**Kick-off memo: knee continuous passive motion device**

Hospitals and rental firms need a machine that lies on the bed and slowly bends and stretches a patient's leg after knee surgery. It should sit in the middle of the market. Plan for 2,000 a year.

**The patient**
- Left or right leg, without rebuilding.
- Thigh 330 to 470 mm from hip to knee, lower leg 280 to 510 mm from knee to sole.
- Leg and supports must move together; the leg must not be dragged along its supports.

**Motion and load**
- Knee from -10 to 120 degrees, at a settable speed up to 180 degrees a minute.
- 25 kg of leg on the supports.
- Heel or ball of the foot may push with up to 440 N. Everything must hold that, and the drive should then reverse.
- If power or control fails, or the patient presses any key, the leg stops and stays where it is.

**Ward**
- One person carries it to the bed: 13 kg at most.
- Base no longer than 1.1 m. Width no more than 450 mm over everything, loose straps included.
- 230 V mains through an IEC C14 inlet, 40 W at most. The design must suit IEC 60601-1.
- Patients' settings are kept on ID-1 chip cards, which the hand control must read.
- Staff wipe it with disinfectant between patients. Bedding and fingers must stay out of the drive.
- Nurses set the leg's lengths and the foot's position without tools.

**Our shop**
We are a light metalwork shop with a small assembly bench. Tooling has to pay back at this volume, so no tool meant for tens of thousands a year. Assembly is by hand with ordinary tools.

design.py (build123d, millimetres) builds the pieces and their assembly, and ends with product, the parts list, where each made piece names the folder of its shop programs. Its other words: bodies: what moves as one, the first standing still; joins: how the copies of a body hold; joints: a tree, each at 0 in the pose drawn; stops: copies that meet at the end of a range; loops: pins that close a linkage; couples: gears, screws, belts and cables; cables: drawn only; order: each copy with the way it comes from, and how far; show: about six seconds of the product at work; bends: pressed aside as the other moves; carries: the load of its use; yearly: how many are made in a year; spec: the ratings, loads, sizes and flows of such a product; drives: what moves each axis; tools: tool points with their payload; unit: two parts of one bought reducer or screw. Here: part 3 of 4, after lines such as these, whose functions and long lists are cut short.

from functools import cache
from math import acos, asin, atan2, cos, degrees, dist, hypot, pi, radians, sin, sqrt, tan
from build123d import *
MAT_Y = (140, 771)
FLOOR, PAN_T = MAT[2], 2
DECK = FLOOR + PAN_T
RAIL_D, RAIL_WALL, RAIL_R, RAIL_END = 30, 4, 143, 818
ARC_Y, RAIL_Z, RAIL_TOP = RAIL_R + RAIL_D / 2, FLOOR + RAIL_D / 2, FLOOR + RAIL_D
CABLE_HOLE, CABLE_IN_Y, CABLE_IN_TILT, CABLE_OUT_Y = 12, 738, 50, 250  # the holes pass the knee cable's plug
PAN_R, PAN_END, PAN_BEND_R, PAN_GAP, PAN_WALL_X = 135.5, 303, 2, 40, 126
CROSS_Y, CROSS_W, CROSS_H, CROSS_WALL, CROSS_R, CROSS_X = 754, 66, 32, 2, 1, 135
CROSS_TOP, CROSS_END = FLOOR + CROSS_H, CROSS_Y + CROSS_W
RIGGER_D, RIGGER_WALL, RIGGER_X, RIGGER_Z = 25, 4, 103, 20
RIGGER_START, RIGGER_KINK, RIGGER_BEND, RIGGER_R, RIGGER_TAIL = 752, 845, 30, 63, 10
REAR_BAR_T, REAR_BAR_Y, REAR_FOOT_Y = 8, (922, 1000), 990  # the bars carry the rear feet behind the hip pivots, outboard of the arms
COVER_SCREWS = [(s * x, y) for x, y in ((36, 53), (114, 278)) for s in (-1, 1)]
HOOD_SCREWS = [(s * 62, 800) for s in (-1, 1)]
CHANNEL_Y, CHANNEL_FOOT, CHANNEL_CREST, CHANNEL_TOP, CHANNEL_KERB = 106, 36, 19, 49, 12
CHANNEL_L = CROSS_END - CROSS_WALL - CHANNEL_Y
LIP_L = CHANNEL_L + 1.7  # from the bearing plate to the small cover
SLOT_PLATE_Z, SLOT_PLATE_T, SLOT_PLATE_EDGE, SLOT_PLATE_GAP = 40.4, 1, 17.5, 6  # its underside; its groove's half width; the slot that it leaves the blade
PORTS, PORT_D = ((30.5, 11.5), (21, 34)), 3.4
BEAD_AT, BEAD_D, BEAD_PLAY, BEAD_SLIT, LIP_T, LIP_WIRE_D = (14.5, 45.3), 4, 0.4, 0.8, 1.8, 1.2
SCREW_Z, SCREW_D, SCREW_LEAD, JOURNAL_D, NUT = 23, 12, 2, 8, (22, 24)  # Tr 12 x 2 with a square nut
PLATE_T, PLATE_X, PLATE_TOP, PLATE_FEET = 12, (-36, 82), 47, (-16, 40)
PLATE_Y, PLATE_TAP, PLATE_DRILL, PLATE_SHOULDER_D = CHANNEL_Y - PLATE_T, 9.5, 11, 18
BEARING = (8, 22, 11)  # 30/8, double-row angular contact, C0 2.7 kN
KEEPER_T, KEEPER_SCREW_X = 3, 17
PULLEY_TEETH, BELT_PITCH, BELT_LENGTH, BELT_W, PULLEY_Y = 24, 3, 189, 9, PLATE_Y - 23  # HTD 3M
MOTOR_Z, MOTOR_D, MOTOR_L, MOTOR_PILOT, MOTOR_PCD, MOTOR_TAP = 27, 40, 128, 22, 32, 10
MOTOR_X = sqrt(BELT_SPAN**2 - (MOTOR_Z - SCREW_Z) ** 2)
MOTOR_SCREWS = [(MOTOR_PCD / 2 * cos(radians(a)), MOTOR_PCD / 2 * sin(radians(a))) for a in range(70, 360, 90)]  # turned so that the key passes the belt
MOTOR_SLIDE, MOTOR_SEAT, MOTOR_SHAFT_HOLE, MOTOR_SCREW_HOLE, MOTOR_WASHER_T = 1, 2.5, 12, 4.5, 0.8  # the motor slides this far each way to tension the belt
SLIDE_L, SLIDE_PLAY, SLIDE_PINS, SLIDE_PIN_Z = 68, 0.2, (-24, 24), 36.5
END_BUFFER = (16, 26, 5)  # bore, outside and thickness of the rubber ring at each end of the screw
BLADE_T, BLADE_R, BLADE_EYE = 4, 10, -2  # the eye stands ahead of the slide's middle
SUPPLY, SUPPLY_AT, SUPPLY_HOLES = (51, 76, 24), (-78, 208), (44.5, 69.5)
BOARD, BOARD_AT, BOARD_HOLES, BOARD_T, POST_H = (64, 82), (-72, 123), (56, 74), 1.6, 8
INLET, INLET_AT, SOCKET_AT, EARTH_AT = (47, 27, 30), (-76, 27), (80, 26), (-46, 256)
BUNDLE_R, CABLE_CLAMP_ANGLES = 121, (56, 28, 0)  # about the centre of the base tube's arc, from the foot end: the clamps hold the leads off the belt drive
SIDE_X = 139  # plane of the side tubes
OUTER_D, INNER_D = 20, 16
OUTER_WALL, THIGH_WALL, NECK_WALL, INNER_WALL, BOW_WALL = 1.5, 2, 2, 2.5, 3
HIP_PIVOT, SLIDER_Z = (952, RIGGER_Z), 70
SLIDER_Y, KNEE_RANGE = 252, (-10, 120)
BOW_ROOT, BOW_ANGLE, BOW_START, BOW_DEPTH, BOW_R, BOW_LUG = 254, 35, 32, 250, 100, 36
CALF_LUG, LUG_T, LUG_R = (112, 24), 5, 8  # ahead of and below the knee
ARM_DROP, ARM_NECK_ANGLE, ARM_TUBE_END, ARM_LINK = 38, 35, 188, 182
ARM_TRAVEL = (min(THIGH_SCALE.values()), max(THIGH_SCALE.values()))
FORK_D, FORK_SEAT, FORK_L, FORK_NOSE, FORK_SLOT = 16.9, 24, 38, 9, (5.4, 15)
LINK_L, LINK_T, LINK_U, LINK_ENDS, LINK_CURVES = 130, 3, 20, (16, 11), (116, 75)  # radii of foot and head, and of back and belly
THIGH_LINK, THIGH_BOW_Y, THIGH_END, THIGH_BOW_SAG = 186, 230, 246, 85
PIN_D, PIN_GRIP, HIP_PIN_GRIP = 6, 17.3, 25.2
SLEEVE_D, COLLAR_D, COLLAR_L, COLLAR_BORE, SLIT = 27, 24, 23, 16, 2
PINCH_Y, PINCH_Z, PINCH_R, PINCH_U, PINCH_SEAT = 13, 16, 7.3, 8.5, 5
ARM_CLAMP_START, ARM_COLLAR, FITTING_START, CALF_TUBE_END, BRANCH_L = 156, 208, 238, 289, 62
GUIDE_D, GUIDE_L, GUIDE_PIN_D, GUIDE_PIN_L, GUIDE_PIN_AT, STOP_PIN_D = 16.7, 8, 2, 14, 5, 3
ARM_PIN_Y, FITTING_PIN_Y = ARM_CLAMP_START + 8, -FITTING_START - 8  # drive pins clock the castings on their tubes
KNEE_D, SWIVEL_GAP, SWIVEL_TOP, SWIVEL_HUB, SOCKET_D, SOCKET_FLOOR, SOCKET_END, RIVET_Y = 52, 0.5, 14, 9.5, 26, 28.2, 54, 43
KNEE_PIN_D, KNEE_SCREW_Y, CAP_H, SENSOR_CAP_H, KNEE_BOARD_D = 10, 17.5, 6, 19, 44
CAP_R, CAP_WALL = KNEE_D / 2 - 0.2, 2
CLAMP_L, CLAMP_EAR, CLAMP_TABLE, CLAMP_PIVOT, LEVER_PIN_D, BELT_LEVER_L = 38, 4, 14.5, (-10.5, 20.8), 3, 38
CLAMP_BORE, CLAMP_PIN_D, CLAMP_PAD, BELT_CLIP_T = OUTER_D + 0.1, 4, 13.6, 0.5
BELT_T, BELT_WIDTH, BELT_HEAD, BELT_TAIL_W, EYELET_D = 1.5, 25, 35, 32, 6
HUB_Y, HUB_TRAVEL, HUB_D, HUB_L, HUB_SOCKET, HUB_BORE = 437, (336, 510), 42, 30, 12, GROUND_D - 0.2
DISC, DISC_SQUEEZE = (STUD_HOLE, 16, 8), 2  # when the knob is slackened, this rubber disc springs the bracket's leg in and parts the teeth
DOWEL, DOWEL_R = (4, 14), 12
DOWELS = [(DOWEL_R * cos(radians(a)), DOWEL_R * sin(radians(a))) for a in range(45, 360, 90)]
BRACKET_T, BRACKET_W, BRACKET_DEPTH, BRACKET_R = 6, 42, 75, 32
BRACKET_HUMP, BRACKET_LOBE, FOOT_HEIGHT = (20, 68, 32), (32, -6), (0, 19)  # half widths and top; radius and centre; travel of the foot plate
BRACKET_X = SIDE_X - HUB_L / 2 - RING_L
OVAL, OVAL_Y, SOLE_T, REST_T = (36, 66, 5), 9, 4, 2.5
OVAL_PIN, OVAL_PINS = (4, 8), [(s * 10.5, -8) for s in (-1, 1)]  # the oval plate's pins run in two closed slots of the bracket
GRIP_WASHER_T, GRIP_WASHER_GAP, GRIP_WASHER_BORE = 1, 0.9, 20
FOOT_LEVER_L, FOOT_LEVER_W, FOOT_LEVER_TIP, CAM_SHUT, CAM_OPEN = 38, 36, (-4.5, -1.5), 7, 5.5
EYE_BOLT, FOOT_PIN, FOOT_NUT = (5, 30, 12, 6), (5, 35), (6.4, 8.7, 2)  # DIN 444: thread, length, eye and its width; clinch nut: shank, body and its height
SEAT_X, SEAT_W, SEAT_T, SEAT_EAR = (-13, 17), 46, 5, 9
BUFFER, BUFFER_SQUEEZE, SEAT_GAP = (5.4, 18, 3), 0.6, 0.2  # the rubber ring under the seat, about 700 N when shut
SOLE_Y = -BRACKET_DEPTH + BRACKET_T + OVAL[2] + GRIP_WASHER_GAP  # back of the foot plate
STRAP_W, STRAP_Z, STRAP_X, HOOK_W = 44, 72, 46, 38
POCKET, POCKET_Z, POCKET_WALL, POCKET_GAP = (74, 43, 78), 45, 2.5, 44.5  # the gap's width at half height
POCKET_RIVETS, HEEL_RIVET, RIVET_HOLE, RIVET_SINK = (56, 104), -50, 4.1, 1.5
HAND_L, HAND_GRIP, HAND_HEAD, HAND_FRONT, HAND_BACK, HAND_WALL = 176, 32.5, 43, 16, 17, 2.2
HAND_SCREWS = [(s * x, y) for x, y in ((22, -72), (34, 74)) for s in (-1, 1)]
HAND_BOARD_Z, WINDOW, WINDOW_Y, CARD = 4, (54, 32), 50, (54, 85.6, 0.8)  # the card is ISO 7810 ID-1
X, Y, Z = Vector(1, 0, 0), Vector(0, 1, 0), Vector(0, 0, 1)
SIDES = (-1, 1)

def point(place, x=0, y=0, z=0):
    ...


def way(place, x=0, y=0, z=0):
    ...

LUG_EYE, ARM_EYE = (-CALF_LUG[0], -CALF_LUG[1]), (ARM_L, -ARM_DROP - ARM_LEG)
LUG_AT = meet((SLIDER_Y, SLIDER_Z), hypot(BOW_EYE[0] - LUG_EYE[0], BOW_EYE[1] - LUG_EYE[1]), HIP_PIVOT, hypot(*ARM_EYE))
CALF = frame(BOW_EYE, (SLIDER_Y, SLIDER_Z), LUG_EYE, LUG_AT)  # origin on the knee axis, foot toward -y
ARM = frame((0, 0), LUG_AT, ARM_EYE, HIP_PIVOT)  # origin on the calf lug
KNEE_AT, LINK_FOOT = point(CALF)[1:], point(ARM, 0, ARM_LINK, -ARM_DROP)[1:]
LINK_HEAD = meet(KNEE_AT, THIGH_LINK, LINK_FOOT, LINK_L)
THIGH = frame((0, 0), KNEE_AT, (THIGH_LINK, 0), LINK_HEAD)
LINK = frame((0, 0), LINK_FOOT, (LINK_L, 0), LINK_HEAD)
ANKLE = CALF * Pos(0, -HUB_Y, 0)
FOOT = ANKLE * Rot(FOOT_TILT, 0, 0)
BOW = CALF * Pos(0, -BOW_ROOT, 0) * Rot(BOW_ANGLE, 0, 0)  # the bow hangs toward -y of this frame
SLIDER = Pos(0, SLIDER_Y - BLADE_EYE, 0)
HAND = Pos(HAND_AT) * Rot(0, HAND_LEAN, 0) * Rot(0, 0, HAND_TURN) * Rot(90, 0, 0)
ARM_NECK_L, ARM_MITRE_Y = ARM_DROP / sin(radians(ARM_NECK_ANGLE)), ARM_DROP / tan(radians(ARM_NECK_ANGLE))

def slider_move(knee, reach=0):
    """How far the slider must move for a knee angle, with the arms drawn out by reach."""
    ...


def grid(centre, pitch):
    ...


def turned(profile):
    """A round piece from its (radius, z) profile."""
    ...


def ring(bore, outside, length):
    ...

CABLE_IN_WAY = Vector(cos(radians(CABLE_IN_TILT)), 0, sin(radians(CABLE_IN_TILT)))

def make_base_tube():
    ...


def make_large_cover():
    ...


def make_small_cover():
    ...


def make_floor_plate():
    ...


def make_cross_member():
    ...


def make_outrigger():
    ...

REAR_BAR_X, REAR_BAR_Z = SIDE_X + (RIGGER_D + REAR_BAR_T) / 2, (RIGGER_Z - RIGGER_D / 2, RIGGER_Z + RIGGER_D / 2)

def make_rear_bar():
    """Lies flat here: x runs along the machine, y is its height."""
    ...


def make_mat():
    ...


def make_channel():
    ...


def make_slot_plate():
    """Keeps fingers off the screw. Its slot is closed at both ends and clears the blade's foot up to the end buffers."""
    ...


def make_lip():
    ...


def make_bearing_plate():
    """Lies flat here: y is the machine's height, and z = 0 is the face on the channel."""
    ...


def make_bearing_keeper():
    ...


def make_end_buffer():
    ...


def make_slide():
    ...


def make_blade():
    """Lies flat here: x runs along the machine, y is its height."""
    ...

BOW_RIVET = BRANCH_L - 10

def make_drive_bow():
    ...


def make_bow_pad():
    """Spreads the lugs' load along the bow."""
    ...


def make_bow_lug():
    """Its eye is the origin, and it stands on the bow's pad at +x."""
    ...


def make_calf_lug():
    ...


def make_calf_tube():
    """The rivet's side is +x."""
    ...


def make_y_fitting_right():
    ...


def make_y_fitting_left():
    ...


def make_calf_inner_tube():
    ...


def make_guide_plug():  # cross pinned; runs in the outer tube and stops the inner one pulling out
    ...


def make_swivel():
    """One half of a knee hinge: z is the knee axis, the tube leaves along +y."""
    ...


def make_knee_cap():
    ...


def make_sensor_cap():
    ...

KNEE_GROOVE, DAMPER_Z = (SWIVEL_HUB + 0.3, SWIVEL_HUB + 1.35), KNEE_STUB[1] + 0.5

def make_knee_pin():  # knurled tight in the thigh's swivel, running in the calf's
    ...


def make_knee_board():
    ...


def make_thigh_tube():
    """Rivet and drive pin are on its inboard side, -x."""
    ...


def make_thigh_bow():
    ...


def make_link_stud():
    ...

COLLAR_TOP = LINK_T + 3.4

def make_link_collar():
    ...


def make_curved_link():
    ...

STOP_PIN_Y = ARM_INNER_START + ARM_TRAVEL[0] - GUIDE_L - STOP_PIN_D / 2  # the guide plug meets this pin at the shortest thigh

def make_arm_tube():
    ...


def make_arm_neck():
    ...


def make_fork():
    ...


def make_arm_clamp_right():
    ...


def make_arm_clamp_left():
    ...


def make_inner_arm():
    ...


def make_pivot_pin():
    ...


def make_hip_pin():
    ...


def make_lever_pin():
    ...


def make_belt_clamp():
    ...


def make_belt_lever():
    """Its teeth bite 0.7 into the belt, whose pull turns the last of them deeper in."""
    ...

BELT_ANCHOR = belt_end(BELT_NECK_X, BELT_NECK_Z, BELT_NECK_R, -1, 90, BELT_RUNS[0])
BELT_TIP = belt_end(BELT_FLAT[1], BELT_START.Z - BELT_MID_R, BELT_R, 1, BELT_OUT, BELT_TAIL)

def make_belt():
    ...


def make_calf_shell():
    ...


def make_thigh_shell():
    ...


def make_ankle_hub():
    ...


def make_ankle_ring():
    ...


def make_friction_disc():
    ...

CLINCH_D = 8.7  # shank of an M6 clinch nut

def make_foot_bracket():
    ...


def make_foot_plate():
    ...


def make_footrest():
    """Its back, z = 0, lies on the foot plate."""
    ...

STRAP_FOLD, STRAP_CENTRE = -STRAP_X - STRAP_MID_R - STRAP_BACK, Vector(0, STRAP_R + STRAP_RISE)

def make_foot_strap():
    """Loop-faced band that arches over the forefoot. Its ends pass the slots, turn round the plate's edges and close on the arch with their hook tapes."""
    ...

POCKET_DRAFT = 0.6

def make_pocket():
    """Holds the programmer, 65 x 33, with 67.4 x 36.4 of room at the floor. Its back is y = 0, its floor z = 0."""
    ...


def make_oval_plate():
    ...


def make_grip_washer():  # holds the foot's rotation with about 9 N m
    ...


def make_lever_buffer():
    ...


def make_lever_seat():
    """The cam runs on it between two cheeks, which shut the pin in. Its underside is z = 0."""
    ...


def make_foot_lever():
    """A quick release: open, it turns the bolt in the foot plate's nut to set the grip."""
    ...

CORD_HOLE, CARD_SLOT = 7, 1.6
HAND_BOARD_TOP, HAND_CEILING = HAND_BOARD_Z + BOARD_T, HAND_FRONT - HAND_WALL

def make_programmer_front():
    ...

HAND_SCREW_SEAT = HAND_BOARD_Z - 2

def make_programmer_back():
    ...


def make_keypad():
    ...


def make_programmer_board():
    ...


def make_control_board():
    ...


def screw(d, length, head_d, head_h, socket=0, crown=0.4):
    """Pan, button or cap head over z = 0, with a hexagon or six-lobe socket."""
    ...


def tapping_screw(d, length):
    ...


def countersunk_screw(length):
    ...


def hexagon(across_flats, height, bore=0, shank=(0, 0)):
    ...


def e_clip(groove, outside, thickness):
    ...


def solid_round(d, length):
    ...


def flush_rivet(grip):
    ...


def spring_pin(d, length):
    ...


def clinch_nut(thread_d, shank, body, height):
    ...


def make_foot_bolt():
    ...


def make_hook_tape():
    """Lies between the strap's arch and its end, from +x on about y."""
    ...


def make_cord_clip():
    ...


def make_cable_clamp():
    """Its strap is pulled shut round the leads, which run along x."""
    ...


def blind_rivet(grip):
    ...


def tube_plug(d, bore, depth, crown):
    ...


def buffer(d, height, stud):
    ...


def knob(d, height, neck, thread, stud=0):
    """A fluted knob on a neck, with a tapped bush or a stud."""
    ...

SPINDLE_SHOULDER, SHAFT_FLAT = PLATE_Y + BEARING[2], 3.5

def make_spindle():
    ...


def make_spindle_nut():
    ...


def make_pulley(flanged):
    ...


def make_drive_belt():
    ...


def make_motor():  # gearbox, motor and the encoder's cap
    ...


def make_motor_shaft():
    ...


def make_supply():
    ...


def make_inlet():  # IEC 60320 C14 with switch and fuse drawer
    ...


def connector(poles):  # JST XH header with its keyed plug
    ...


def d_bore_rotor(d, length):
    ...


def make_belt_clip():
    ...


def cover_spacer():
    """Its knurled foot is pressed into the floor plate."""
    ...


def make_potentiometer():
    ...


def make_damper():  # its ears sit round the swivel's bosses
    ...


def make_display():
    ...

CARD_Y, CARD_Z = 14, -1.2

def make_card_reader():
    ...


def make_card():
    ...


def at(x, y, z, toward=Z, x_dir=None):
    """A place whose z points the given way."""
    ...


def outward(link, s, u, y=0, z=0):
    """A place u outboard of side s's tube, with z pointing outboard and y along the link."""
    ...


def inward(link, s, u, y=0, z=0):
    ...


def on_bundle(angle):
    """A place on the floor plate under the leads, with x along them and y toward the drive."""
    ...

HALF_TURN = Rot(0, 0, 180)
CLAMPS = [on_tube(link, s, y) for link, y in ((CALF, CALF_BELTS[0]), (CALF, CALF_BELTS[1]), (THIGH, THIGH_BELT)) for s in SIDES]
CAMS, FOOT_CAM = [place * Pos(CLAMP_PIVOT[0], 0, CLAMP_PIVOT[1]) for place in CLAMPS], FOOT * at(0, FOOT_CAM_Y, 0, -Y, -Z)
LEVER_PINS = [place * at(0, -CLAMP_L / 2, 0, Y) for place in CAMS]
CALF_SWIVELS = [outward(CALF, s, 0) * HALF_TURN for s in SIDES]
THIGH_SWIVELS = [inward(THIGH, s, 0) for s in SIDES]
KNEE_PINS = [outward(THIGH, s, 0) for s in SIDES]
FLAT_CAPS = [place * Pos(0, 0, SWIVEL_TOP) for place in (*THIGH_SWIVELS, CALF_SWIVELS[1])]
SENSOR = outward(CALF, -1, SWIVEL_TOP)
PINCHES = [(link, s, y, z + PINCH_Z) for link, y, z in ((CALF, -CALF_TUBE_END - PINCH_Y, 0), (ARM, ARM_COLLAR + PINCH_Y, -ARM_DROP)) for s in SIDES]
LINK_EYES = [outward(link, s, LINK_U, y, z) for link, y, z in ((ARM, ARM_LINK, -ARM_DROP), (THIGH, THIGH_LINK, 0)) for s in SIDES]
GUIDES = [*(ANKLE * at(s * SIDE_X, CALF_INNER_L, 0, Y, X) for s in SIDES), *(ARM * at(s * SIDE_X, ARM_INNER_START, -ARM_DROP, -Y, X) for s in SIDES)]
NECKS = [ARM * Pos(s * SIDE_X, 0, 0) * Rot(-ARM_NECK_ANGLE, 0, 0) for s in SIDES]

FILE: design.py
PIVOT_PINS = [*(inward(ARM, s, FORK_D / 2) for s in SIDES), BOW * at(-PIN_GRIP / 2, -BOW_DEPTH - BOW_LUG, 0, X)]
HIP_PINS = [inward(Pos(0, *HIP_PIVOT), s, RIGGER_D / 2) for s in SIDES]
SOLE = FOOT * at(0, SOLE_Y, 0, Y, -X)  # z toward the leg, y toward the toes
PLATE = at(0, CHANNEL_Y, 0, -Y, X)
SPINDLE = at(0, 0, SCREW_Z, Y, X)
MOTOR = at(MOTOR_X, CHANNEL_Y, MOTOR_Z, -Y, X)
PULLEYS = [at(x, PULLEY_Y, z, Y, X) for x, z in ((0, SCREW_Z), (MOTOR_X, MOTOR_Z))]
POSTS = grid(BOARD_AT, BOARD_HOLES) + grid(SUPPLY_AT, SUPPLY_HOLES)
CONTROL = Pos(*BOARD_AT, FLOOR + POST_H)
SOCKET = at(SOCKET_AT[0], PAN_END, SOCKET_AT[1], Y)
PLUGS = {"supply": (17, 36), "motor": (17, -36), "knee": (-17, 36), "programmer": (-14.5, -36), "encoder": (3, -36)}  # on the control board
KNEE_PLUG, KNEE_CABLE_Z, HAND_PLUG = (-14, 0), 6.5, (0, -58)
GROMMET = Pos(-RAIL_R, CABLE_IN_Y, RAIL_Z) * at(0, 0, 0, CABLE_IN_WAY) * Pos(0, 0, RAIL_D / 2)
LUG_GAP = PIN_GRIP / 2 - LUG_T - 0.05
CORD_CLIP = ((204, 818, 445), (-0.1, 0.2, -1))

if __name__ == "__main__":
    outrigger, rear_bar, mat, lip, bow_lug, calf_lug = make_outrigger(), make_rear_bar(), make_mat(), make_lip(), make_bow_lug(), make_calf_lug()
    calf_tube, calf_inner, guide, swivel, knee_cap_piece, knee_pin = make_calf_tube(), make_calf_inner_tube(), make_guide_plug(), make_swivel(), make_knee_cap(), make_knee_pin()
    stud, collar, curved_link, arm_tube, arm_neck, fork, inner_arm = make_link_stud(), make_link_collar(), make_curved_link(), make_arm_tube(), make_arm_neck(), make_fork(), make_inner_arm()
    pivot_pin, hip_pin, lever_pin, clamp, lever, belt = make_pivot_pin(), make_hip_pin(), make_lever_pin(), make_belt_clamp(), make_belt_lever(), make_belt()
    hub, ankle_ring, disc = make_ankle_hub(), make_ankle_ring(), make_friction_disc()
    length_knob, ankle_knob = knob(32, 12, 14.5, 5), knob(40, 13, 7, 6, 55)
    long_screw, short_screw, port_screw, cap_screw, sensor_screw, hand_screw = (tapping_screw(*size) for size in ((3.5, 38), (3.5, 13), (4.2, 25), (2.9, 13), (2.9, 25), (2.9, 9.5)))
    m4_screw, m3_screw, motor_screw, link_screw = screw(4, 10, 7.6, 2.2, 2.5, 0.8), screw(3, 6, 5.6, 2.4), screw(4, 20, 7, 4, 3, 0.1), countersunk_screw(14)
    pivot_clip, lever_clip, knee_clip = e_clip(5, 11, 0.7), e_clip(2.3, 6, 0.6), e_clip(8, 16, 1)
    guide_pin, stop_pin, end_buffer, hook_tape = spring_pin(GUIDE_PIN_D, GUIDE_PIN_L), spring_pin(STOP_PIN_D, OUTER_D), make_end_buffer(), make_hook_tape()
    blade_bush = turned([(PIN_D / 2, 0), (4.02, 0), (4.02, BLADE_T / 2), (6, BLADE_T / 2), (6, LUG_GAP - 0.1), (PIN_D / 2, LUG_GAP - 0.1)])
    drive_pin = turned([(0, 2.4), (2.2, 1.7), (3.5, 0), (2.04, 0), (2.04, -4.7), (1.8, -5), (0, -5)])
    belt_clip, thigh_tube = make_belt_clip(), make_thigh_tube()
    eyelet = turned([(2.6, -1.1), (5, -1.1), (5, -BELT_T / 2), (EYELET_D / 2, -BELT_T / 2), (EYELET_D / 2, BELT_T / 2), (5, BELT_T / 2), (5, 1.1), (2.6, 1.1)])
    knee_sleeve = turned([(1.65, -4.5), (4, -4.5), (4, -3.1), (2.4, -3.1), (2.4, 0.1), (4, 0.1), (2.4, 6), (1.65, 6)])
    grommet = turned([(1.65, 2.5), (7.5, 2.5, 1), (7.5, 0), (CABLE_HOLE / 2, 0), (CABLE_HOLE / 2, -5.8), (6.6, -6.3), (5.5, -7.6), (1.65, -7.6)])
    assembly = Compound(children=[
        Pos(0, 0, RAIL_Z) * make_base_tube(),  # Base tube-1
        Location() * make_floor_plate(),  # Floor plate-1
        Location() * make_cross_member(),  # Cross member-1
        *[Pos(s * RIGGER_X, 0, RIGGER_Z) * Rot(0, 90 - 90 * s, 0) * outrigger for s in SIDES],  # Outrigger
        *[at(s * REAR_BAR_X - REAR_BAR_T / 2, 0, 0, X, Y) * rear_bar for s in SIDES],  # Rear bar
        *[at(s * RAIL_R, RAIL_END, RAIL_Z, Y) * tube_plug(RAIL_D, RAIL_D - 2 * RAIL_WALL, 12, 8) for s in SIDES],  # Rail plug
        *[at(s * RIGGER_X, RIGGER_START, RIGGER_Z, -Y) * tube_plug(RIGGER_D, RIGGER_D - 2 * RIGGER_WALL, 12, 4) for s in SIDES],  # Outrigger plug
        at(0, 0, RAIL_Z, -Y) * buffer(14, RIGGER_Z - RIGGER_D / 2, 6),  # Bumper-1
        *[at(s * REAR_BAR_X, REAR_FOOT_Y, RIGGER_Z - RIGGER_D / 2, -Z) * buffer(14, RIGGER_Z - RIGGER_D / 2, 6) for s in SIDES],  # Bumper
        *[Pos(0, y, 0) * mat for y in MAT_Y],  # Mat
        Location() * make_large_cover(),  # Large cover-1
        Location() * make_small_cover(),  # Small cover-1
        *[Pos(x, y, FLOOR) * cover_spacer() for x, y in COVER_SCREWS],  # Cover spacer
        *[at(x, y, FLOOR, -Z) * long_screw for x, y in COVER_SCREWS],  # Large cover screw
        *[at(x, y, CROSS_TOP - CROSS_WALL, -Z) * short_screw for x, y in HOOD_SCREWS],  # Small cover screw
        Pos(0, CHANNEL_Y, 0) * make_channel(),  # Channel-1
        Pos(0, CHANNEL_Y, SLOT_PLATE_Z) * make_slot_plate(),  # Slot plate-1
        *[Pos(s * BEAD_AT[0], CHANNEL_Y + LIP_L / 2, BEAD_AT[1]) * Rot(0, 0, 90 - 90 * s) * lip for s in SIDES],  # Slot lip
        *[at(s * BEAD_AT[0], CHANNEL_Y, BEAD_AT[1], Y) * solid_round(LIP_WIRE_D, LIP_L) for s in SIDES],  # Lip wire
        PLATE * make_bearing_plate(),  # Bearing plate-1
        *[PLATE * Pos(s * x, z, PLATE_T) * port_screw for x, z in PORTS for s in SIDES],  # Channel screw
        *[at(s * PORTS[0][0], CROSS_END, PORTS[0][1], Y) * port_screw for s in SIDES],  # Channel screw
        *[at(x, PLATE_Y + PLATE_T / 2, FLOOR, -Z) * m4_screw for x in PLATE_FEET],  # Plate screw
        *[PLATE * Pos(s * KEEPER_SCREW_X, SCREW_Z, PLATE_T + KEEPER_T) * m4_screw for s in SIDES],  # Plate screw
        PLATE * Pos(0, SCREW_Z, PLATE_T) * make_bearing_keeper(),  # Bearing keeper-1
        SPINDLE * Pos(0, 0, PLATE_Y) * ring(12.6, BEARING[1], BEARING[2]),  # Bearing outer ring-1
        SPINDLE * Pos(0, 0, PLATE_Y) * ring(BEARING[0], 12.5, BEARING[2]),  # Bearing inner ring-1
        SPINDLE * make_spindle(),  # Spindle-1
        SPINDLE * Pos(0, 0, PLATE_Y - 0.7) * e_clip(6, 12, 0.7),  # Spindle clip-1
        SPINDLE * Pos(0, 0, CROSS_END - CROSS_WALL) * turned([(4, -1), (7.5, -1), (7.5, 0), (5.04, 0), (5.04, 3), (4, 3)]),  # Spindle bush-1
        *[SPINDLE * Pos(0, 0, y) * end_buffer for y in (CHANNEL_Y, CHANNEL_Y + CHANNEL_L - END_BUFFER[2])],  # End buffer
        SPINDLE * Pos(0, 0, SLIDER_Y - BLADE_EYE) * make_spindle_nut(),  # Spindle nut-1
        SLIDER * make_slide(),  # Slide-1
        SLIDER * at(-BLADE_T / 2, 0, 0, X, Y) * make_blade(),  # Blade-1
        *[SLIDER * at(-15, y, SLIDE_PIN_Z, X) * solid_round(4, 30) for y in SLIDE_PINS],  # Slide pin
        *[SLIDER * at(0, BLADE_EYE, SLIDER_Z, X * s) * blade_bush for s in SIDES],  # Blade bush
        MOTOR * make_motor(),  # Motor-1
        MOTOR * make_motor_shaft(),  # Motor shaft-1
        *[MOTOR * Pos(x, y, PLATE_T) * ring(4.3, 9, MOTOR_WASHER_T) for x, y in MOTOR_SCREWS],  # Motor washer
        *[MOTOR * Pos(x, y, PLATE_T + MOTOR_WASHER_T) * motor_screw for x, y in MOTOR_SCREWS],  # Motor screw
        PULLEYS[0] * make_pulley(flanged=True),  # Pulley-1
        PULLEYS[1] * make_pulley(flanged=False),  # Motor pulley-1
        *[place * at(0, -SHAFT_FLAT, 2.8, -Y) * solid_round(3, 4) for place in PULLEYS],  # Set screw
        at(0, PULLEY_Y + 6.5, SCREW_Z, Y, (MOTOR_X, 0, MOTOR_Z - SCREW_Z)) * make_drive_belt(),  # Drive belt-1
        *[Pos(x, y, FLOOR) * ring(3, 4.2, POST_H) for x, y in POSTS],  # Standoff
        CONTROL * make_control_board(),  # Control board-1
        Pos(*SUPPLY_AT, FLOOR + POST_H) * make_supply(),  # Supply board-1
        *[Pos(x, y, FLOOR + POST_H + BOARD_T) * m3_screw for x, y in POSTS],  # Board screw
        *[CONTROL * Pos(*PLUGS[name], BOARD_T) * connector(2) for name in ("supply", "motor")],  # Two-pole plug
        *[place * connector(3) for place in (CONTROL * Pos(*PLUGS["knee"], BOARD_T), SENSOR * Pos(*KNEE_PLUG, BOARD_T) * Rot(0, 0, 90))],  # Three-pole plug
        CONTROL * Pos(*PLUGS["encoder"], BOARD_T) * connector(4),  # Four-pole plug-1
        *[place * connector(5) for place in (CONTROL * Pos(*PLUGS["programmer"], BOARD_T), HAND * at(*HAND_PLUG, HAND_BOARD_Z, -Z, X))],  # Five-pole plug
        at(INLET_AT[0], PAN_END, INLET_AT[1], Y, X) * make_inlet(),  # Mains inlet-1
        Pos(*EARTH_AT, FLOOR) * solid_round(4, 10),  # Earth stud-1
        Pos(*EARTH_AT, DECK) * ring(4.3, 9, 0.8),  # Earth lug-1
        Pos(*EARTH_AT, DECK + 0.8) * ring(4.3, 8, 0.5),  # Earth washer-1
        Pos(*EARTH_AT, DECK + 1.3) * hexagon(7, 3.2, 4),  # Earth nut-1
        SOCKET * turned([(0, -14), (6, -14), (6, 0), (8, 0), (8, 2), (6, 2), (6, 10), (0, 10)]),  # Programmer socket-1
        SOCKET * Pos(0, 0, -PAN_T - 6) * hexagon(18, 6, 12),  # Socket nut-1
        SOCKET * turned([(6, 2), (8, 2), (8, 16), (7, 17), (7, 34), (3.5, 44), (0, 44), (0, 10), (6, 10)]),  # Programmer plug-1
        GROMMET * grommet,  # Grommet-1
        at(RAIL_D / 2 - RAIL_R, CABLE_OUT_Y, RAIL_Z, X) * grommet,  # Grommet-2
        *[on_bundle(angle) * make_cable_clamp() for angle in CABLE_CLAMP_ANGLES],  # Cable clamp
        BOW * make_drive_bow(),  # Drive bow-1
        BOW * at(0, -BOW_DEPTH - INNER_D / 2, 0, -Y, X) * make_bow_pad(),  # Bow pad-1
        *[BOW * at(x, -BOW_DEPTH - BOW_LUG, 0, X, Y) * bow_lug for x in (-LUG_GAP - LUG_T, LUG_GAP)],  # Bow lug
        *[place * pivot_pin for place in PIVOT_PINS],  # Pivot pin
        *[place * hip_pin for place in HIP_PINS],  # Hip pin
        *[place * Pos(0, 0, PIN_GRIP) * pivot_clip for place in PIVOT_PINS],  # Pivot clip
        *[place * Pos(0, 0, HIP_PIN_GRIP) * pivot_clip for place in HIP_PINS],  # Pivot clip
        CALF * Pos(-SIDE_X, 0, 0) * make_y_fitting_left(),  # Left Y fitting-1
        CALF * Pos(SIDE_X, 0, 0) * make_y_fitting_right(),  # Right Y fitting-1
        *[outward(BOW, s, 12, -BOW_RIVET) * blind_rivet(7.4) for s in SIDES],  # Bow rivet
        *[place * Pos(0, RIVET_Y, SWIVEL_TOP) * blind_rivet(5.9) for place in CALF_SWIVELS],  # Blind rivet
        *[place * Pos(0, RIVET_Y, SWIVEL_TOP) * blind_rivet(6.4) for place in THIGH_SWIVELS],  # Thigh rivet
        *[CALF * Pos(s * SIDE_X, 0, 0) * Rot(0, 90 - 90 * s, 0) * calf_tube for s in SIDES],  # Calf tube
        *[CALF * at(s * SIDE_X - LUG_T / 2, *LUG_EYE, X, Y) * calf_lug for s in SIDES],  # Calf lug
        *[CALF * at(s * SIDE_X - LUG_T / 2, *LUG_EYE, X) * ring(PIN_D, 8.04, LUG_T) for s in SIDES],  # Lug bush
        *[place * swivel for place in CALF_SWIVELS + THIGH_SWIVELS],  # Swivel
        *[place * Pos(0, 0, -SWIVEL_GAP) * ring(10.2, 40, 2 * SWIVEL_GAP) for place in KNEE_PINS],  # Knee washer
        *[place * knee_pin for place in KNEE_PINS],  # Knee pin
        *[place * Pos(0, 0, SWIVEL_HUB) * ring(10, 16, 0.3) for place in KNEE_PINS],  # Knee shim
        *[place * Pos(0, 0, KNEE_GROOVE[0]) * knee_clip for place in CALF_SWIVELS],  # Knee clip
        *[place * knee_cap_piece for place in FLAT_CAPS],  # Knee cap
        *[place * Pos(0, s * KNEE_SCREW_Y, CAP_H - 2.6) * cap_screw for place in FLAT_CAPS for s in SIDES],  # Cap screw
        SENSOR * make_sensor_cap(),  # Sensor cap-1
        *[SENSOR * Pos(0, s * KNEE_SCREW_Y, SENSOR_CAP_H - 2.6) * sensor_screw for s in SIDES],  # Sensor cap screw
        SENSOR * at(-CAP_R, 0, KNEE_CABLE_Z, -X) * knee_sleeve,  # Knee sleeve-1
        SENSOR * make_knee_board(),  # Knee board-1
        SENSOR * Pos(0, 0, BOARD_T) * make_potentiometer(),  # Potentiometer-1
        KNEE_PINS[0] * Pos(0, 0, SWIVEL_TOP + BOARD_T) * d_bore_rotor(7, 2.1),  # Potentiometer rotor-1
        CALF_SWIVELS[1] * make_damper(),  # Damper-1
        KNEE_PINS[1] * Pos(0, 0, DAMPER_Z) * d_bore_rotor(8, 4.5),  # Damper rotor-1

        *[THIGH * Pos(s * SIDE_X, 0, 0) * Rot(0, 90 - 90 * s, 0) * thigh_tube for s in SIDES],  # Thigh tube
        THIGH * Pos(0, THIGH_BOW_Y, 0) * make_thigh_bow(),  # Thigh bow-1
        *[THIGH * at(s * SIDE_X, THIGH_END, 0, Y) * tube_plug(OUTER_D, OUTER_D - 2 * THIGH_WALL, 7, 3) for s in SIDES],  # Thigh plug
        *[outward(THIGH, s, 0, THIGH_LINK) * stud for s in SIDES],  # Link stud
        *[LINK * at(s * (SIDE_X + LINK_U + 0.2 + LINK_T / 2) - LINK_T / 2, 0, 0, X, Y) * curved_link for s in SIDES],  # Curved link
        *[place * Pos(0, 0, 0.1) * ring(8, 10.04, LINK_T + 0.2) for place in LINK_EYES],  # Link bush
        *[place * collar for place in LINK_EYES],  # Link collar
        *[place * Pos(0, 0, COLLAR_TOP) * link_screw for place in LINK_EYES],  # Link screw
        *[place * Rot(90, 0, 0) * fork for place in NECKS],  # Fork
        *[place * Pos(0, ARM_NECK_L, 0) * HALF_TURN * arm_neck for place in NECKS],  # Arm neck
        *[ARM * Pos(s * SIDE_X, ARM_MITRE_Y, -ARM_DROP) * arm_tube for s in SIDES],  # Arm tube
        ARM * Pos(-SIDE_X, 0, -ARM_DROP) * make_arm_clamp_left(),  # Left arm clamp-1
        ARM * Pos(SIDE_X, 0, -ARM_DROP) * make_arm_clamp_right(),  # Right arm clamp-1
        *[ARM * Pos(s * SIDE_X, 0, -ARM_DROP) * inner_arm for s in SIDES],  # Inner arm
        *[ARM * at(s * SIDE_X - INNER_D / 2, *ARM_EYE, X) * ring(PIN_D, 8.04, INNER_D) for s in SIDES],  # Hip bush
        *[place * guide for place in GUIDES],  # Guide plug
        *[place * at(-GUIDE_PIN_L / 2, 0, -GUIDE_PIN_AT, X) * guide_pin for place in GUIDES],  # Guide pin
        *[ARM * Pos(s * SIDE_X, STOP_PIN_Y, -ARM_DROP - OUTER_D / 2) * stop_pin for s in SIDES],  # Stop pin
        *[inward(link, s, -PINCH_SEAT, y, z) * Rot(0, 0, 90) * hexagon(8, 3.5, shank=(5, 20)) for link, s, y, z in PINCHES],  # Clamp bolt
        *[outward(link, s, PINCH_U, y, z) * ring(5.3, 10, 1) for link, s, y, z in PINCHES],  # Clamp washer
        *[outward(link, s, PINCH_U + 1, y, z) * length_knob for link, s, y, z in PINCHES],  # Length knob
        *[place * clamp for place in CLAMPS],  # Belt clamp
        *[place * at(-CLAMP_PAD, 0, 0, -X) * drive_pin for place in CLAMPS],  # Drive pin
        *[inward(CALF, s, -SLEEVE_D / 2, FITTING_PIN_Y) * drive_pin for s in SIDES],  # Drive pin
        *[ARM * at(s * SIDE_X, ARM_PIN_Y, -ARM_DROP - SLEEVE_D / 2, -Z) * drive_pin for s in SIDES],  # Drive pin
        *[place * lever for place in CAMS],  # Belt lever
        *[place * lever_pin for place in LEVER_PINS],  # Lever pin
        *[place * Pos(0, 0, CLAMP_L + 0.1) * lever_clip for place in LEVER_PINS],  # Lever clip
        *[place * belt for place in CLAMPS],  # Belt
        *[place * Location(BELT_TIP) * eyelet for place in CLAMPS],  # Eyelet
        *[place * Location(BELT_ANCHOR) * belt_clip for place in CLAMPS],  # Belt clip
        CALF * make_calf_shell(),  # Calf shell-1
        THIGH * make_thigh_shell(),  # Thigh shell-1
        *[ANKLE * Pos(s * SIDE_X, 0, 0) * calf_inner for s in SIDES],  # Calf inner tube
        *[outward(ANKLE, s, 0) * hub for s in SIDES],  # Ankle hub
        *[outward(FOOT, s, -HUB_L / 2 - DISC[2] / 2) * disc for s in SIDES],  # Friction disc
        *[outward(FOOT, s, BRACKET_X - SIDE_X) * ankle_ring for s in SIDES],  # Ankle ring
        *[outward(FOOT, s, BRACKET_X - SIDE_X - BRACKET_T, y, z) * solid_round(*DOWEL) for s in SIDES for y, z in DOWELS],  # Ankle dowel
        *[outward(FOOT, s, HUB_L / 2) * ring(6.4, 18, 1.6) for s in SIDES],  # Ankle washer
        *[outward(FOOT, s, HUB_L / 2 + 1.6) * ankle_knob for s in SIDES],  # Ankle knob
        FOOT * make_foot_bracket(),  # Foot bracket-1
        *[inward(FOOT, s, BRACKET_X - BRACKET_T - SIDE_X) * clinch_nut(6, CLINCH_D, 11, 4) for s in SIDES],  # Clinch nut
        SOLE * make_foot_plate(),  # Foot plate-1
        SOLE * Pos(0, 0, SOLE_T) * make_footrest(),  # Footrest-1
        SOLE * Pos(0, STRAP_Z, 0) * make_foot_strap(),  # Foot strap-1
        *[SOLE * Pos(0, STRAP_Z, STRAP_CENTRE.Y) * Rot(0, 0, 90 - 90 * s) * hook_tape for s in SIDES],  # Hook tape
        FOOT * Pos(0, SOLE_Y, POCKET_Z + POCKET[2]) * Rot(POCKET_DRAFT, 0, 0) * Pos(0, 0, -POCKET[2]) * make_pocket(),  # Programmer pocket-1
        *[SOLE * Pos(0, y, SOLE_T + REST_T) * flush_rivet(SOLE_T + REST_T + POCKET_WALL) for y in POCKET_RIVETS],  # Pocket rivet
        SOLE * Pos(0, HEEL_RIVET, SOLE_T + REST_T) * flush_rivet(SOLE_T + REST_T),  # Heel rivet-1
        SOLE * Pos(0, 0, SOLE_T) * clinch_nut(EYE_BOLT[0], *FOOT_NUT),  # Foot nut-1
        SOLE * Pos(0, 0, -GRIP_WASHER_GAP) * make_grip_washer(),  # Grip washer-1
        SOLE * Pos(0, 0, -GRIP_WASHER_GAP - OVAL[2]) * make_oval_plate(),  # Oval plate-1
        *[SOLE * Pos(x, y, -GRIP_WASHER_GAP - OVAL_PIN[1]) * solid_round(*OVAL_PIN) for x, y in OVAL_PINS],  # Oval pin
        FOOT * at(0, BUFFER_SQUEEZE / 2 - BRACKET_DEPTH, 0, -Y, X) * make_lever_buffer(),  # Lever buffer-1
        FOOT_CAM * Pos(0, 0, -CAM_SHUT - SEAT_T) * make_lever_seat(),  # Lever seat-1
        FOOT_CAM * make_foot_bolt(),  # Foot bolt-1
        FOOT_CAM * make_foot_lever(),  # Foot lever-1
        FOOT_CAM * at(0, -FOOT_PIN[1] / 2, 0, Y) * solid_round(*FOOT_PIN),  # Foot pin-1
        HAND * make_programmer_front(),  # Programmer front-1
        HAND * make_programmer_back(),  # Programmer back-1
        HAND * make_keypad(),  # Keypad-1
        HAND * Pos(0, 0, HAND_BOARD_Z) * make_programmer_board(),  # Programmer board-1
        HAND * Pos(0, WINDOW_Y, HAND_BOARD_TOP) * make_display(),  # Display-1
        HAND * make_card_reader(),  # Card reader-1
        HAND * Pos(0, CARD_Y, CARD_Z) * make_card(),  # Chip card-1
        *[HAND * at(x, y, HAND_SCREW_SEAT, -Z) * hand_screw for x, y in HAND_SCREWS],  # Programmer screw
        HAND * at(0, -HAND_L / 2, 0, -Y) * turned([(2.1, -5), (5.5, -5), (5.5, -HAND_WALL - 0.3), (CORD_HOLE / 2, -HAND_WALL - 0.3), (CORD_HOLE / 2, 0), (5.5, 0), (3, 18), (2.1, 18)]),  # Cord sleeve-1
        at(*CORD_CLIP[0], CORD_CLIP[1]) * make_cord_clip(),  # Cord clip-1
    ])

# ================================================================ the product
STEEL, SATIN, WHITE, BLACK, BLUE = "stainless steel", "aluminium", "#ecebe4 paint", "#26272a plastic", "#4f86c0 plastic"
IVORY, GREY = "#f1f1ee plastic", "#dfe1dd plastic"
S304, ALU, SHEET_ALU, PLATE_ALU, NYLON, POM = "stainless steel 304", "aluminium 6063-T6", "aluminium 5052-H32", "aluminium 6061-T6", "PA6-GF30", "acetal (POM)"


def made(material, finish, *names, **more):
    return {name: {"folder": name.lower().replace(" ", "_"), "material": material, "finish": finish, **more} for name in names}


def bought(name, material, finish, grams, **more):
    return {"bought": name, "material": material, "finish": finish, "grams": grams, **more}


def standard(name, finish=STEEL):
    return {"bought": name, "finish": finish}


def thread(male, d, pitch, start, end):
    return {"male": male, "d": d, "pitch": pitch, "from": start, "to": end}


def copies(name, *numbers):
    return [f"{name}-{n}" for n in numbers]


def pair(*names):
    return [copy for name in names for copy in copies(name, 1, 2)]


def one(*names):
    return [f"{name}-1" for name in names]


def belt_station(*numbers):
    return [copy for name in ("Belt clamp", "Drive pin", "Belt lever", "Lever pin", "Lever clip", "Belt", "Eyelet", "Belt clip") for copy in copies(name, *numbers)]


def ankle_dowels(side):
    return [f"Ankle dowel-{len(DOWELS) * (side - 1) + n}" for n in range(1, len(DOWELS) + 1)]


LEAD_SCREW = "lead screw Tr 12 x 2, rolled, with machined ends and square POM nut"
GEAR_MOTOR = "planetary gear motor 40 mm, brushed, rare-earth magnets, 24 V 3 A 53 W, 8:1, 720 rpm, 0.7 N m, with two-channel Hall encoder"
BALL_BEARING = "double-row angular contact ball bearing 30/8-2RS, 8 x 22 x 11"
SENSOR_POT, DAMPER = "hollow-shaft potentiometer 10k, 4 mm D bore", "rotary disc damper 25 mm, 0.05 N m"
PULLEY_THREAD = thread(False, 3, 0.5, (0, -8.5, 2.8), (0, -4, 2.8))
PIECES = {
    **made(ALU, WHITE, "Base tube", "Cross member", "Channel"),
    **made("aluminium 6061-T4", WHITE, "Outrigger"),
    **made(SHEET_ALU, WHITE, "Floor plate"),
    **made(PLATE_ALU, WHITE, "Rear bar"),
    **made(PLATE_ALU, "#d5dbdf paint", "Foot plate"),
    **made(PLATE_ALU, SATIN, "Bearing plate", "Foot bracket", "Oval plate"),
    **made("ABS V0", BLUE, "Large cover", "Small cover"),
    **made("ABS", IVORY, "Calf shell", "Thigh shell", "Footrest"),
    **made("ABS", GREY, "Programmer front", "Programmer back", "Programmer pocket"),
    **made("silicone", "#2f74b5 plastic", "Keypad"),
    **made("silicone", "#e6e4d8 plastic", "Slot lip"),
    **made("rubber EPDM", "black rubber", "Mat", "Friction disc", "Lever buffer", "Grip washer", "End buffer"),
    **made("fabric", IVORY, "Belt", "Foot strap"),
    **made(S304, STEEL, "Drive bow", "Bow pad", "Bow lug", "Calf lug", "Calf tube", "Calf inner tube", "Thigh tube", "Thigh bow", "Link stud", "Link collar", "Curved link"),
    **made(S304, STEEL, "Arm tube", "Arm neck", "Fork", "Inner arm", "Pivot pin", "Hip pin", "Lever pin", "Knee pin", "Blade", "Bearing keeper", "Slot plate"),
    **made("aluminium A356", "#26272a paint", "Left Y fitting", "Right Y fitting", "Left arm clamp", "Right arm clamp"),
    **made(NYLON, BLACK, "Swivel", "Belt clamp", "Belt lever", "Foot lever", "Lever seat"),
    **made("ABS", BLACK, "Knee cap", "Sensor cap"),
    **made(POM, BLACK, "Ankle hub", "Ankle ring", "Guide plug"),
    **made(POM, IVORY, "Slide"),
    **made("FR4", "green plastic", "Control board", "Knee board", "Programmer board"),
    "Rail plug": bought("domed tube plug 30 x 4", "LDPE", IVORY, 5),
    "Outrigger plug": bought("tube plug 25 x 4", "LDPE", BLACK, 3),
    "Thigh plug": bought("tube plug 20 x 2", "LDPE", BLACK, 1),
    "Bumper": bought("rubber buffer 14 x 7.5 with stud M4 x 6", "rubber NR", "black rubber", 3, threads=[thread(True, 4, 0.7, (0, 0, 0), (0, 0, -6))]),
    "Lip wire": bought("spring wire 1.2 x 714, 1.4310", "stainless spring steel 301", STEEL, 6),
    "Cover spacer": bought("self-clinching spacer, plain bore 4.5, 30 long", "free-cutting steel 11SMnPb30", "zinc steel", 5.5),
    "Large cover screw": standard("TAPPING 3.5x38"),
    "Small cover screw": standard("TAPPING 3.5x13"),
    "Channel screw": standard("TAPPING 4.2x25"),
    "Cap screw": standard("TAPPING 2.9x13"),
    "Sensor cap screw": standard("TAPPING 2.9x25"),
    "Programmer screw": standard("TAPPING 2.9x9.5"),
    "Plate screw": standard("ISO7380 M4x10"),
    "Motor screw": standard("ISO4762 M4x20"),
    "Motor washer": standard("ISO7089 M4"),
    "Board screw": standard("ISO7045 M3x6"),
    "Link screw": standard("ISO10642 M5x14"),
    "Set screw": bought("cup point set screw M3 x 4", "steel C45", "blackened steel", 0.2, threads=[thread(True, 3, 0.5, (0, 0, 4), (0, 0, 0))]),
    "Clamp bolt": standard("ISO4017 M5x20"),
    "Clamp washer": standard("ISO7089 M5"),
    "Ankle washer": bought("large washer ISO 7093 M6, 6.4 x 18 x 1.6", S304, STEEL, 2.8),
    "Foot bolt": bought("eye bolt DIN 444 B M5 x 30", S304, STEEL, 7, threads=[thread(True, 5, 0.8, (0, 0, -14), (0, 0, -EYE_BOLT[1]))]),
    "Foot pin": bought("hardened dowel pin ISO 8734 5 x 35", "stainless steel 420", STEEL, 5.3),
    "Foot nut": standard("CLINCH M5"),
    "Hook tape": bought("sew-on hook tape 38 wide, 41 long", "fabric", IVORY, 0.6),
    "Slide pin": standard("ISO2338 4x30"),
    "Ankle dowel": standard("ISO2338 4x14"),
    "Oval pin": standard("ISO2338 4x8"),
    "Spindle clip": standard("DIN6799 6"),
    "Pivot clip": standard("DIN6799 5"),
    "Lever clip": standard("DIN6799 2.3"),
    "Knee clip": standard("DIN6799 8"),
    "Standoff": standard("STANDOFF M3x8"),
    "Earth stud": standard("STUD M4x10"),
    "Earth nut": standard("ISO4032 M4"),
    "Earth lug": bought("ring terminal M4 for 1 mm2", "copper", "zinc steel", 0.4),
    "Earth washer": bought("serrated lock washer DIN 6798 A 4.3", "spring steel", "zinc steel", 0.1),
    "Socket nut": standard("ISO4035 M12x1"),
    "Clinch nut": standard("CLINCH M6"),
    "Pocket rivet": bought("countersunk rivet 4 x 12", SHEET_ALU, SATIN, 0.4, set=True),
    "Heel rivet": bought("countersunk rivet 4 x 8", SHEET_ALU, SATIN, 0.3, set=True),
    "Blind rivet": bought("blind rivet ISO 15983 4 x 10", S304, STEEL, 1, set=True),
    "Thigh rivet": bought("blind rivet ISO 15983 4 x 12", S304, STEEL, 1.2, set=True),
    "Bow rivet": bought("blind rivet ISO 15983 4 x 12", S304, STEEL, 1.2, set=True),
    "Drive pin": bought("grooved pin with round head ISO 8746 4 x 5", S304, STEEL, 0.9),
    "Guide pin": bought("spring pin ISO 8752 2 x 14", "stainless spring steel 301", STEEL, 0.3),
    "Stop pin": bought("spring pin ISO 8752 3 x 20", "stainless spring steel 301", STEEL, 0.7),
    "Belt clip": bought("toothed webbing end cap 35 mm", S304, STEEL, 2.4, set=True),
    "Eyelet": bought("eyelet 6 mm", "brass C260", "brass", 0.4, set=True),
    "Bearing outer ring": bought(BALL_BEARING, "bearing steel 100Cr6", "steel", 14),
    "Bearing inner ring": bought(BALL_BEARING, "bearing steel 100Cr6", "steel", 6),
    "Spindle": bought(LEAD_SCREW, "steel C45", "steel", 540),
    "Spindle nut": bought(LEAD_SCREW, POM, IVORY, 13),
    "Spindle bush": bought("polymer flange bush 8 x 10 x 4", POM, BLACK, 0.3),
    "Blade bush": bought("polymer flange bush 6 x 8 x 3.5", POM, BLACK, 0.2),
    "Lug bush": bought("polymer plain bush 6 x 8 x 5", POM, BLACK, 0.2),
    "Hip bush": bought("polymer plain bush 6 x 8 x 16", POM, BLACK, 0.5),
    "Link bush": bought("polymer plain bush 8 x 10 x 3.2", POM, BLACK, 0.1),
    "Knee washer": bought("thrust washer 10 x 40 x 1", POM, BLACK, 1.7),
    "Knee shim": bought("shim DIN 988 10 x 16 x 0.3", S304, STEEL, 0.3),
    "Motor": bought(GEAR_MOTOR, "mild steel S235", "zinc steel", 700, threads=[thread(False, 4, 0.7, (x, y, 0), (x, y, -MOTOR_TAP)) for x, y in MOTOR_SCREWS]),
    "Motor shaft": bought(GEAR_MOTOR, "steel C45", "steel", 20),
    "Pulley": bought("timing pulley HTD 3M, 24 teeth, bore 8, two flanges", "aluminium 6061-T6", SATIN, 13, threads=[PULLEY_THREAD]),
    "Motor pulley": bought("timing pulley HTD 3M, 24 teeth, bore 8, no flanges", "aluminium 6061-T6", SATIN, 12, threads=[PULLEY_THREAD]),
    "Drive belt": bought("timing belt HTD 189-3M-9", "rubber CR", "black rubber", 4),
    "Supply board": bought("open-frame medical power supply 100-240 V to 24 V 65 W", "FR4", "green plastic", 110),
    "Mains inlet": bought("mains inlet IEC C14 250 V with two-pole switch and two fuses T1A", "PA6 V0", BLACK, 35),
    "Two-pole plug": bought("connector JST XH 2-pole 3 A, header and plug", "PA6 V0", IVORY, 1),
    "Three-pole plug": bought("connector JST XH 3-pole 3 A, header and plug", "PA6 V0", IVORY, 1),
    "Four-pole plug": bought("connector JST XH 4-pole 3 A, header and plug", "PA6 V0", IVORY, 1.5),
    "Five-pole plug": bought("connector JST XH 5-pole 3 A, header and plug", "PA6 V0", IVORY, 2),
    "Programmer socket": bought("panel socket M12, 5-pole, keyed", "brass C360", "chrome", 14, threads=[thread(True, 12, 1, (0, 0, 0), (0, 0, -14)), thread(True, 12, 1, (0, 0, 2), (0, 0, 10))]),
    "Programmer plug": bought("locking cable plug M12, 5-pole, keyed", "PA6", GREY, 14, threads=[thread(False, 12, 1, (0, 0, 2), (0, 0, 10))]),
    "Grommet": bought("slit strain relief grommet for a 12 mm hole and a 3.2 mm cable", "rubber EPDM", "black rubber", 1.3),
    "Cable clamp": bought("self-adhesive adjustable cable clamp, 12.7 x 12.7, for bundles of 5 to 8 mm", "PA6", IVORY, 0.4),
    "Cord sleeve": bought("strain relief sleeve, moulded on the 4 mm cord", "TPE", GREY, 1.5),
    "Cord clip": bought("hook clip for a 4 mm cord", "PA6", IVORY, 0.4),
    "Knee sleeve": bought("strain relief sleeve, moulded on the 3.2 mm cable", "TPE", BLACK, 0.3),
    "Potentiometer": bought(SENSOR_POT, "PA6", BLACK, 0.4),
    "Potentiometer rotor": bought(SENSOR_POT, POM, IVORY, 0.1),
    "Damper": bought(DAMPER, "PC", BLACK, 6),
    "Damper rotor": bought(DAMPER, POM, IVORY, 1),
    "Length knob": bought("fluted knob 32 mm, M5 bush", "PA6", BLACK, 14, threads=[thread(False, 5, 0.8, (0, 0, 0), (0, 0, 12))]),
    "Ankle knob": bought("fluted knob 40 mm, stud M6 x 55", "PA6", BLACK, 32, threads=[thread(True, 6, 1, (0, 0, 0), (0, 0, -55))]),
    "Display": bought("graphic LCD module 128 x 64, blue backlight, 5 V 0.2 W", "glass", "#55a8dc plastic", 24),
    "Card reader": bought("chip card connector ID-1", "PBT-GF30", BLACK, 7),
    "Chip card": bought("memory chip card ID-1", "PVC", IVORY, 5),
}

BODIES = {
    "base": one("Base tube"),
    "spindle": one("Spindle", "Bearing inner ring", "Spindle clip", "Pulley", "Set screw"),
    "motor shaft": ["Motor shaft-1", "Motor pulley-1", "Set screw-2"],
    "slider": one("Slide", "Blade", "Spindle nut") + pair("Slide pin", "Blade bush"),
    "calf": one("Drive bow", "Bow pad", "Left Y fitting", "Right Y fitting", "Sensor cap", "Knee sleeve", "Knee board", "Potentiometer", "Damper", "Calf shell")
    + pair("Bow lug", "Calf tube", "Calf lug", "Lug bush", "Swivel", "Sensor cap screw", "Clamp bolt", "Clamp washer", "Length knob")
    + ["Pivot pin-3", "Pivot clip-3", "Knee cap-3", "Three-pole plug-2", *copies("Cap screw", 5, 6), *pair("Blind rivet", "Bow rivet"), *copies("Drive pin", 7, 8), *belt_station(1, 2, 3, 4)],
    "thigh": one("Thigh bow", "Thigh shell", "Potentiometer rotor", "Damper rotor")
    + pair("Thigh tube", "Thigh plug", "Link stud", "Knee washer", "Knee pin", "Knee shim", "Knee clip", "Knee cap")
    + [*copies("Swivel", 3, 4), *copies("Cap screw", 1, 2, 3, 4), *pair("Thigh rivet"), *copies("Link collar", 3, 4), *copies("Link screw", 3, 4), *belt_station(5, 6)],
    "links": pair("Curved link") + copies("Link bush", 1, 2, 3, 4),
    "support arms": one("Left arm clamp", "Right arm clamp") + pair("Fork", "Arm neck", "Arm tube", "Stop pin", "Pivot pin", "Pivot clip", "Link collar", "Link screw") + copies("Drive pin", 9, 10)
    + [copy for name in ("Clamp bolt", "Clamp washer", "Length knob") for copy in copies(name, 3, 4)],
    "inner arms": pair("Inner arm", "Hip bush") + copies("Guide plug", 3, 4) + copies("Guide pin", 3, 4),
    "calf slide": pair("Calf inner tube", "Ankle hub", "Guide plug", "Guide pin"),
    "foot bracket": one("Foot bracket") + pair("Friction disc", "Ankle ring", "Ankle washer", "Ankle knob", "Clinch nut") + ankle_dowels(1) + ankle_dowels(2),
    "foot clamp": one("Oval plate", "Grip washer") + pair("Oval pin"),
    "foot plate": one("Foot plate", "Footrest", "Foot strap", "Programmer pocket", "Heel rivet", "Foot nut", "Foot bolt", "Foot lever", "Foot pin", "Lever seat", "Lever buffer") + pair("Pocket rivet", "Hook tape"),
    "programmer": one("Programmer front", "Programmer back", "Keypad", "Programmer board", "Display", "Card reader", "Chip card", "Cord sleeve") + ["Five-pole plug-2", *copies("Programmer screw", 1, 2, 3, 4)],
}
HANDS = {1: "Left", 2: "Right"}
CLINCHED = [*copies("Standoff", *range(1, 9)), *copies("Cover spacer", 1, 2, 3, 4), "Earth stud-1"]
CABLE_CLAMPS = copies("Cable clamp", *range(1, len(CABLE_CLAMP_ANGLES) + 1))


def joined(how, *pairs):
    return [[a, b, how] for a, b in pairs]


def each_side(how, *pairs):
    """The same join on both sides; a name is followed by the offset of its copy's number, if it has one."""
    name = lambda entry, n: entry.format(HANDS[n]) + "-1" if "{}" in entry else f"{entry.split('+')[0]}-{n + int((entry + '+0').split('+')[1])}"
    return [[name(a, n), name(b, n), how] for a, b in pairs for n in HANDS]


# Threadlocker secures the link, motor, plate and set screws; the spindle, the slide and the foot lever's cam are greased.
JOINS = [
    # TIG welds: the aluminium base frame, and the stainless bow, calf tubes, thigh frame and support arms
    *joined("weld", ("Floor plate-1", "Base tube-1"), ("Cross member-1", "Base tube-1"), *((copy, "Cross member-1") for copy in pair("Outrigger"))),
    *joined("weld", ("Bow pad-1", "Drive bow-1"), *((copy, "Bow pad-1") for copy in pair("Bow lug"))),
    *each_side("weld", ("Rear bar", "Outrigger"), ("Calf lug", "Calf tube"), ("Link stud", "Thigh tube"), ("Fork", "Arm neck"), ("Arm neck", "Arm tube")),
    *joined("weld", *(("Thigh bow-1", copy) for copy in pair("Thigh tube"))),
    *each_side("glue", ("Calf tube", "{} Y fitting"), ("Arm tube", "{} arm clamp")),  # epoxy in the sockets
    *joined("glue", ("Mat-1", "Floor plate-1"), ("Mat-2", "Cross member-1"), ("End buffer-1", "Bearing plate-1"), ("End buffer-2", "Cross member-1"), ("Grip washer-1", "Oval plate-1")),  # self-adhesive
    *joined("glue", *((copy, "Floor plate-1") for copy in CABLE_CLAMPS)),  # self-adhesive
    *joined("sew", *((copy, "Foot strap-1") for copy in pair("Hook tape"))),
    *each_side("press", ("Outrigger plug", "Outrigger"), ("Thigh plug", "Thigh tube"), ("Lug bush", "Calf lug"), ("Hip bush", "Inner arm"), ("Guide plug", "Calf inner tube"), ("Guide plug+2", "Inner arm")),
    *each_side("press", ("Link bush", "Curved link"), ("Link bush+2", "Curved link"), ("Knee pin", "Swivel+2"), ("Ankle hub", "Calf inner tube")),
    *joined("press", *((copy, f"Ankle ring-{n}") for n in HANDS for copy in ankle_dowels(n))),
    *each_side("press", ("Drive pin", "Calf tube"), ("Drive pin+2", "Calf tube"), ("Drive pin+4", "Thigh tube"), ("Guide pin", "Calf inner tube"), ("Guide pin+2", "Inner arm")),
    *each_side("press", ("Drive pin+6", "Calf tube"), ("Drive pin+6", "{} Y fitting"), ("Drive pin+8", "Arm tube"), ("Drive pin+8", "{} arm clamp"), ("Stop pin", "Arm tube")),
    *joined("press", *((f"Drive pin-{n}", f"Belt clamp-{n}") for n in range(1, 7)), *((copy, "Oval plate-1") for copy in pair("Oval pin"))),
    *joined("crimp", *((f"Belt clip-{n}", f"Belt-{n}") for n in range(1, 7))),
    *joined("press", *((copy, "Base tube-1") for copy in pair("Rail plug")), *((copy, "Foot bracket-1") for copy in pair("Clinch nut")), *((copy, "Slide-1") for copy in pair("Slide pin"))),
    *joined("press", *((copy, "Floor plate-1") for copy in CLINCHED)),
    *joined("press", *((copy, "Blade-1") for copy in pair("Blade bush")), ("Spindle bush-1", "Cross member-1"), ("Foot nut-1", "Foot plate-1"), ("Foot pin-1", "Foot lever-1")),
    *joined("press", ("Bearing outer ring-1", "Bearing plate-1"), ("Bearing inner ring-1", "Spindle-1")),  # transition fits K7 and k5; keeper and clip take the thrust
    *joined("press", ("Chip card-1", "Card reader-1")),  # only the contact springs hold the card, and it pulls out
    *joined("snap", ("Mains inlet-1", "Floor plate-1"), *((copy, "Base tube-1") for copy in pair("Grommet"))),
    *joined("stake", *((f"Eyelet-{n}", f"Belt-{n}") for n in range(1, 7)), *((copy, "Drive bow-1") for copy in pair("Bow rivet"))),
    *joined("stake", *((copy, "Programmer pocket-1") for copy in pair("Pocket rivet")), ("Heel rivet-1", "Foot plate-1")),
    *each_side("stake", ("Blind rivet", "Calf tube"), ("Thigh rivet", "Thigh tube")),
    *joined("solder", *((copy, "Control board-1") for copy in ("Two-pole plug-1", "Two-pole plug-2", "Three-pole plug-1", "Four-pole plug-1", "Five-pole plug-1"))),
    *joined("solder", ("Three-pole plug-2", "Knee board-1"), ("Potentiometer-1", "Knee board-1"), *((copy, "Programmer board-1") for copy in ("Five-pole plug-2", "Display-1", "Card reader-1"))),
]


def hinge(name, on, moves, place, axis=X, **more):
    return {"name": name, "type": "hinge", "on": on, "moves": moves, "at": tuple(place), "axis": tuple(axis), **more}


def slide(name, on, moves, place, axis, ends, **more):
    return {"name": name, "type": "slide", "on": on, "moves": moves, "at": tuple(place), "axis": tuple(axis), "range": list(ends), **more}


FOOT_TURN = 25.5  # the pocket's corner meets the bracket
FOOT_TILT_ENDS = (-203, 115.5)  # for calves of 250 to 395 the bracket is turned by half a turn, and the foot plate is clamped to its other face
JOINTS = [
    # The comparators cut the drive by y = 148 and 774 at the latest, and the buffers stand at 143 and 777.
    slide("slider", "base", "slider", (0, SLIDER_Y, SCREW_Z), Y, [slider_move(knee) for knee in KNEE_RANGE], after={"thigh length": 0}),
    hinge("spindle", "base", "spindle", (0, PLATE_Y, SCREW_Z), Y),
    hinge("motor", "base", "motor shaft", (MOTOR_X, CHANNEL_Y, MOTOR_Z), Y),
    hinge("bow pivot", "slider", "calf", (0, SLIDER_Y, SLIDER_Z)),
    hinge("knee", "calf", "thigh", (0, *KNEE_AT), -X),
    hinge("link", "thigh", "links", (0, *LINK_HEAD)),  # left and right link are separate and move alike; so are the two support arms
    hinge("calf lug", "calf", "support arms", (0, *LUG_AT)),
    slide("thigh length", "support arms", "inner arms", point(ARM, 0, ARM_COLLAR, -ARM_DROP), way(ARM, y=1), ARM_TRAVEL, after={"slider": 200}, holds_by=["Right arm clamp-1", "Inner arm-2"]),
    slide("calf length", "calf", "calf slide", point(CALF, 0, -CALF_TUBE_END), way(CALF, y=-1), [end - HUB_Y for end in HUB_TRAVEL], holds_by=["Right Y fitting-1", "Calf inner tube-2"]),
    hinge("foot tilt", "calf slide", "foot bracket", point(ANKLE), range=list(FOOT_TILT_ENDS), holds_by=["Ankle ring-1", "Ankle hub-1"]),
    slide("foot height", "foot bracket", "foot clamp", point(FOOT, 0, -BRACKET_DEPTH), way(FOOT, z=1), FOOT_HEIGHT, holds_by=["Oval plate-1", "Foot bracket-1"]),
    hinge("foot rotation", "foot clamp", "foot plate", point(SOLE), way(FOOT, y=1), range=[-FOOT_TURN, FOOT_TURN], holds_by=["Grip washer-1", "Foot plate-1"]),
    {"name": "handset", "type": "ball", "on": "base", "moves": "programmer", "at": point(HAND, 0, -18 - HAND_L / 2), "axis": way(HAND, y=1), "slack": True, "holds_by": "hand"},  # no joint: the patient holds it, free on its cord
]
STOPS = [
    {"joint": joint, "at": end, "between": between}
    for joint, ends in {
        "thigh length": (["Guide plug-4", "Stop pin-2"], ["Guide plug-4", "Right arm clamp-1"]),
        "calf length": (["Ankle hub-2", "Right Y fitting-1"], ["Guide plug-2", "Right Y fitting-1"]),
        "foot tilt": (["Footrest-1", "Large cover-1"], ["Programmer pocket-1", "Bow pad-1"]),
        "foot height": (["Oval pin-1", "Foot bracket-1"],) * 2,
        "foot rotation": (["Programmer pocket-1", "Foot bracket-1"],) * 2,
    }.items()
    for end, between in zip(next(j["range"] for j in JOINTS if j["name"] == joint), ends)
]


# ---------------------------------------------------------------- cables
def lead(d, finish, *stations, body="base"):
    """A cable through (point, direction) stations; a station may name its own body first."""
    return {"d": d, "finish": finish, "through": [[s[0] if len(s) == 3 else body, tuple(s[-2]), tuple(Vector(s[-1]).normalized())] for s in stations]}
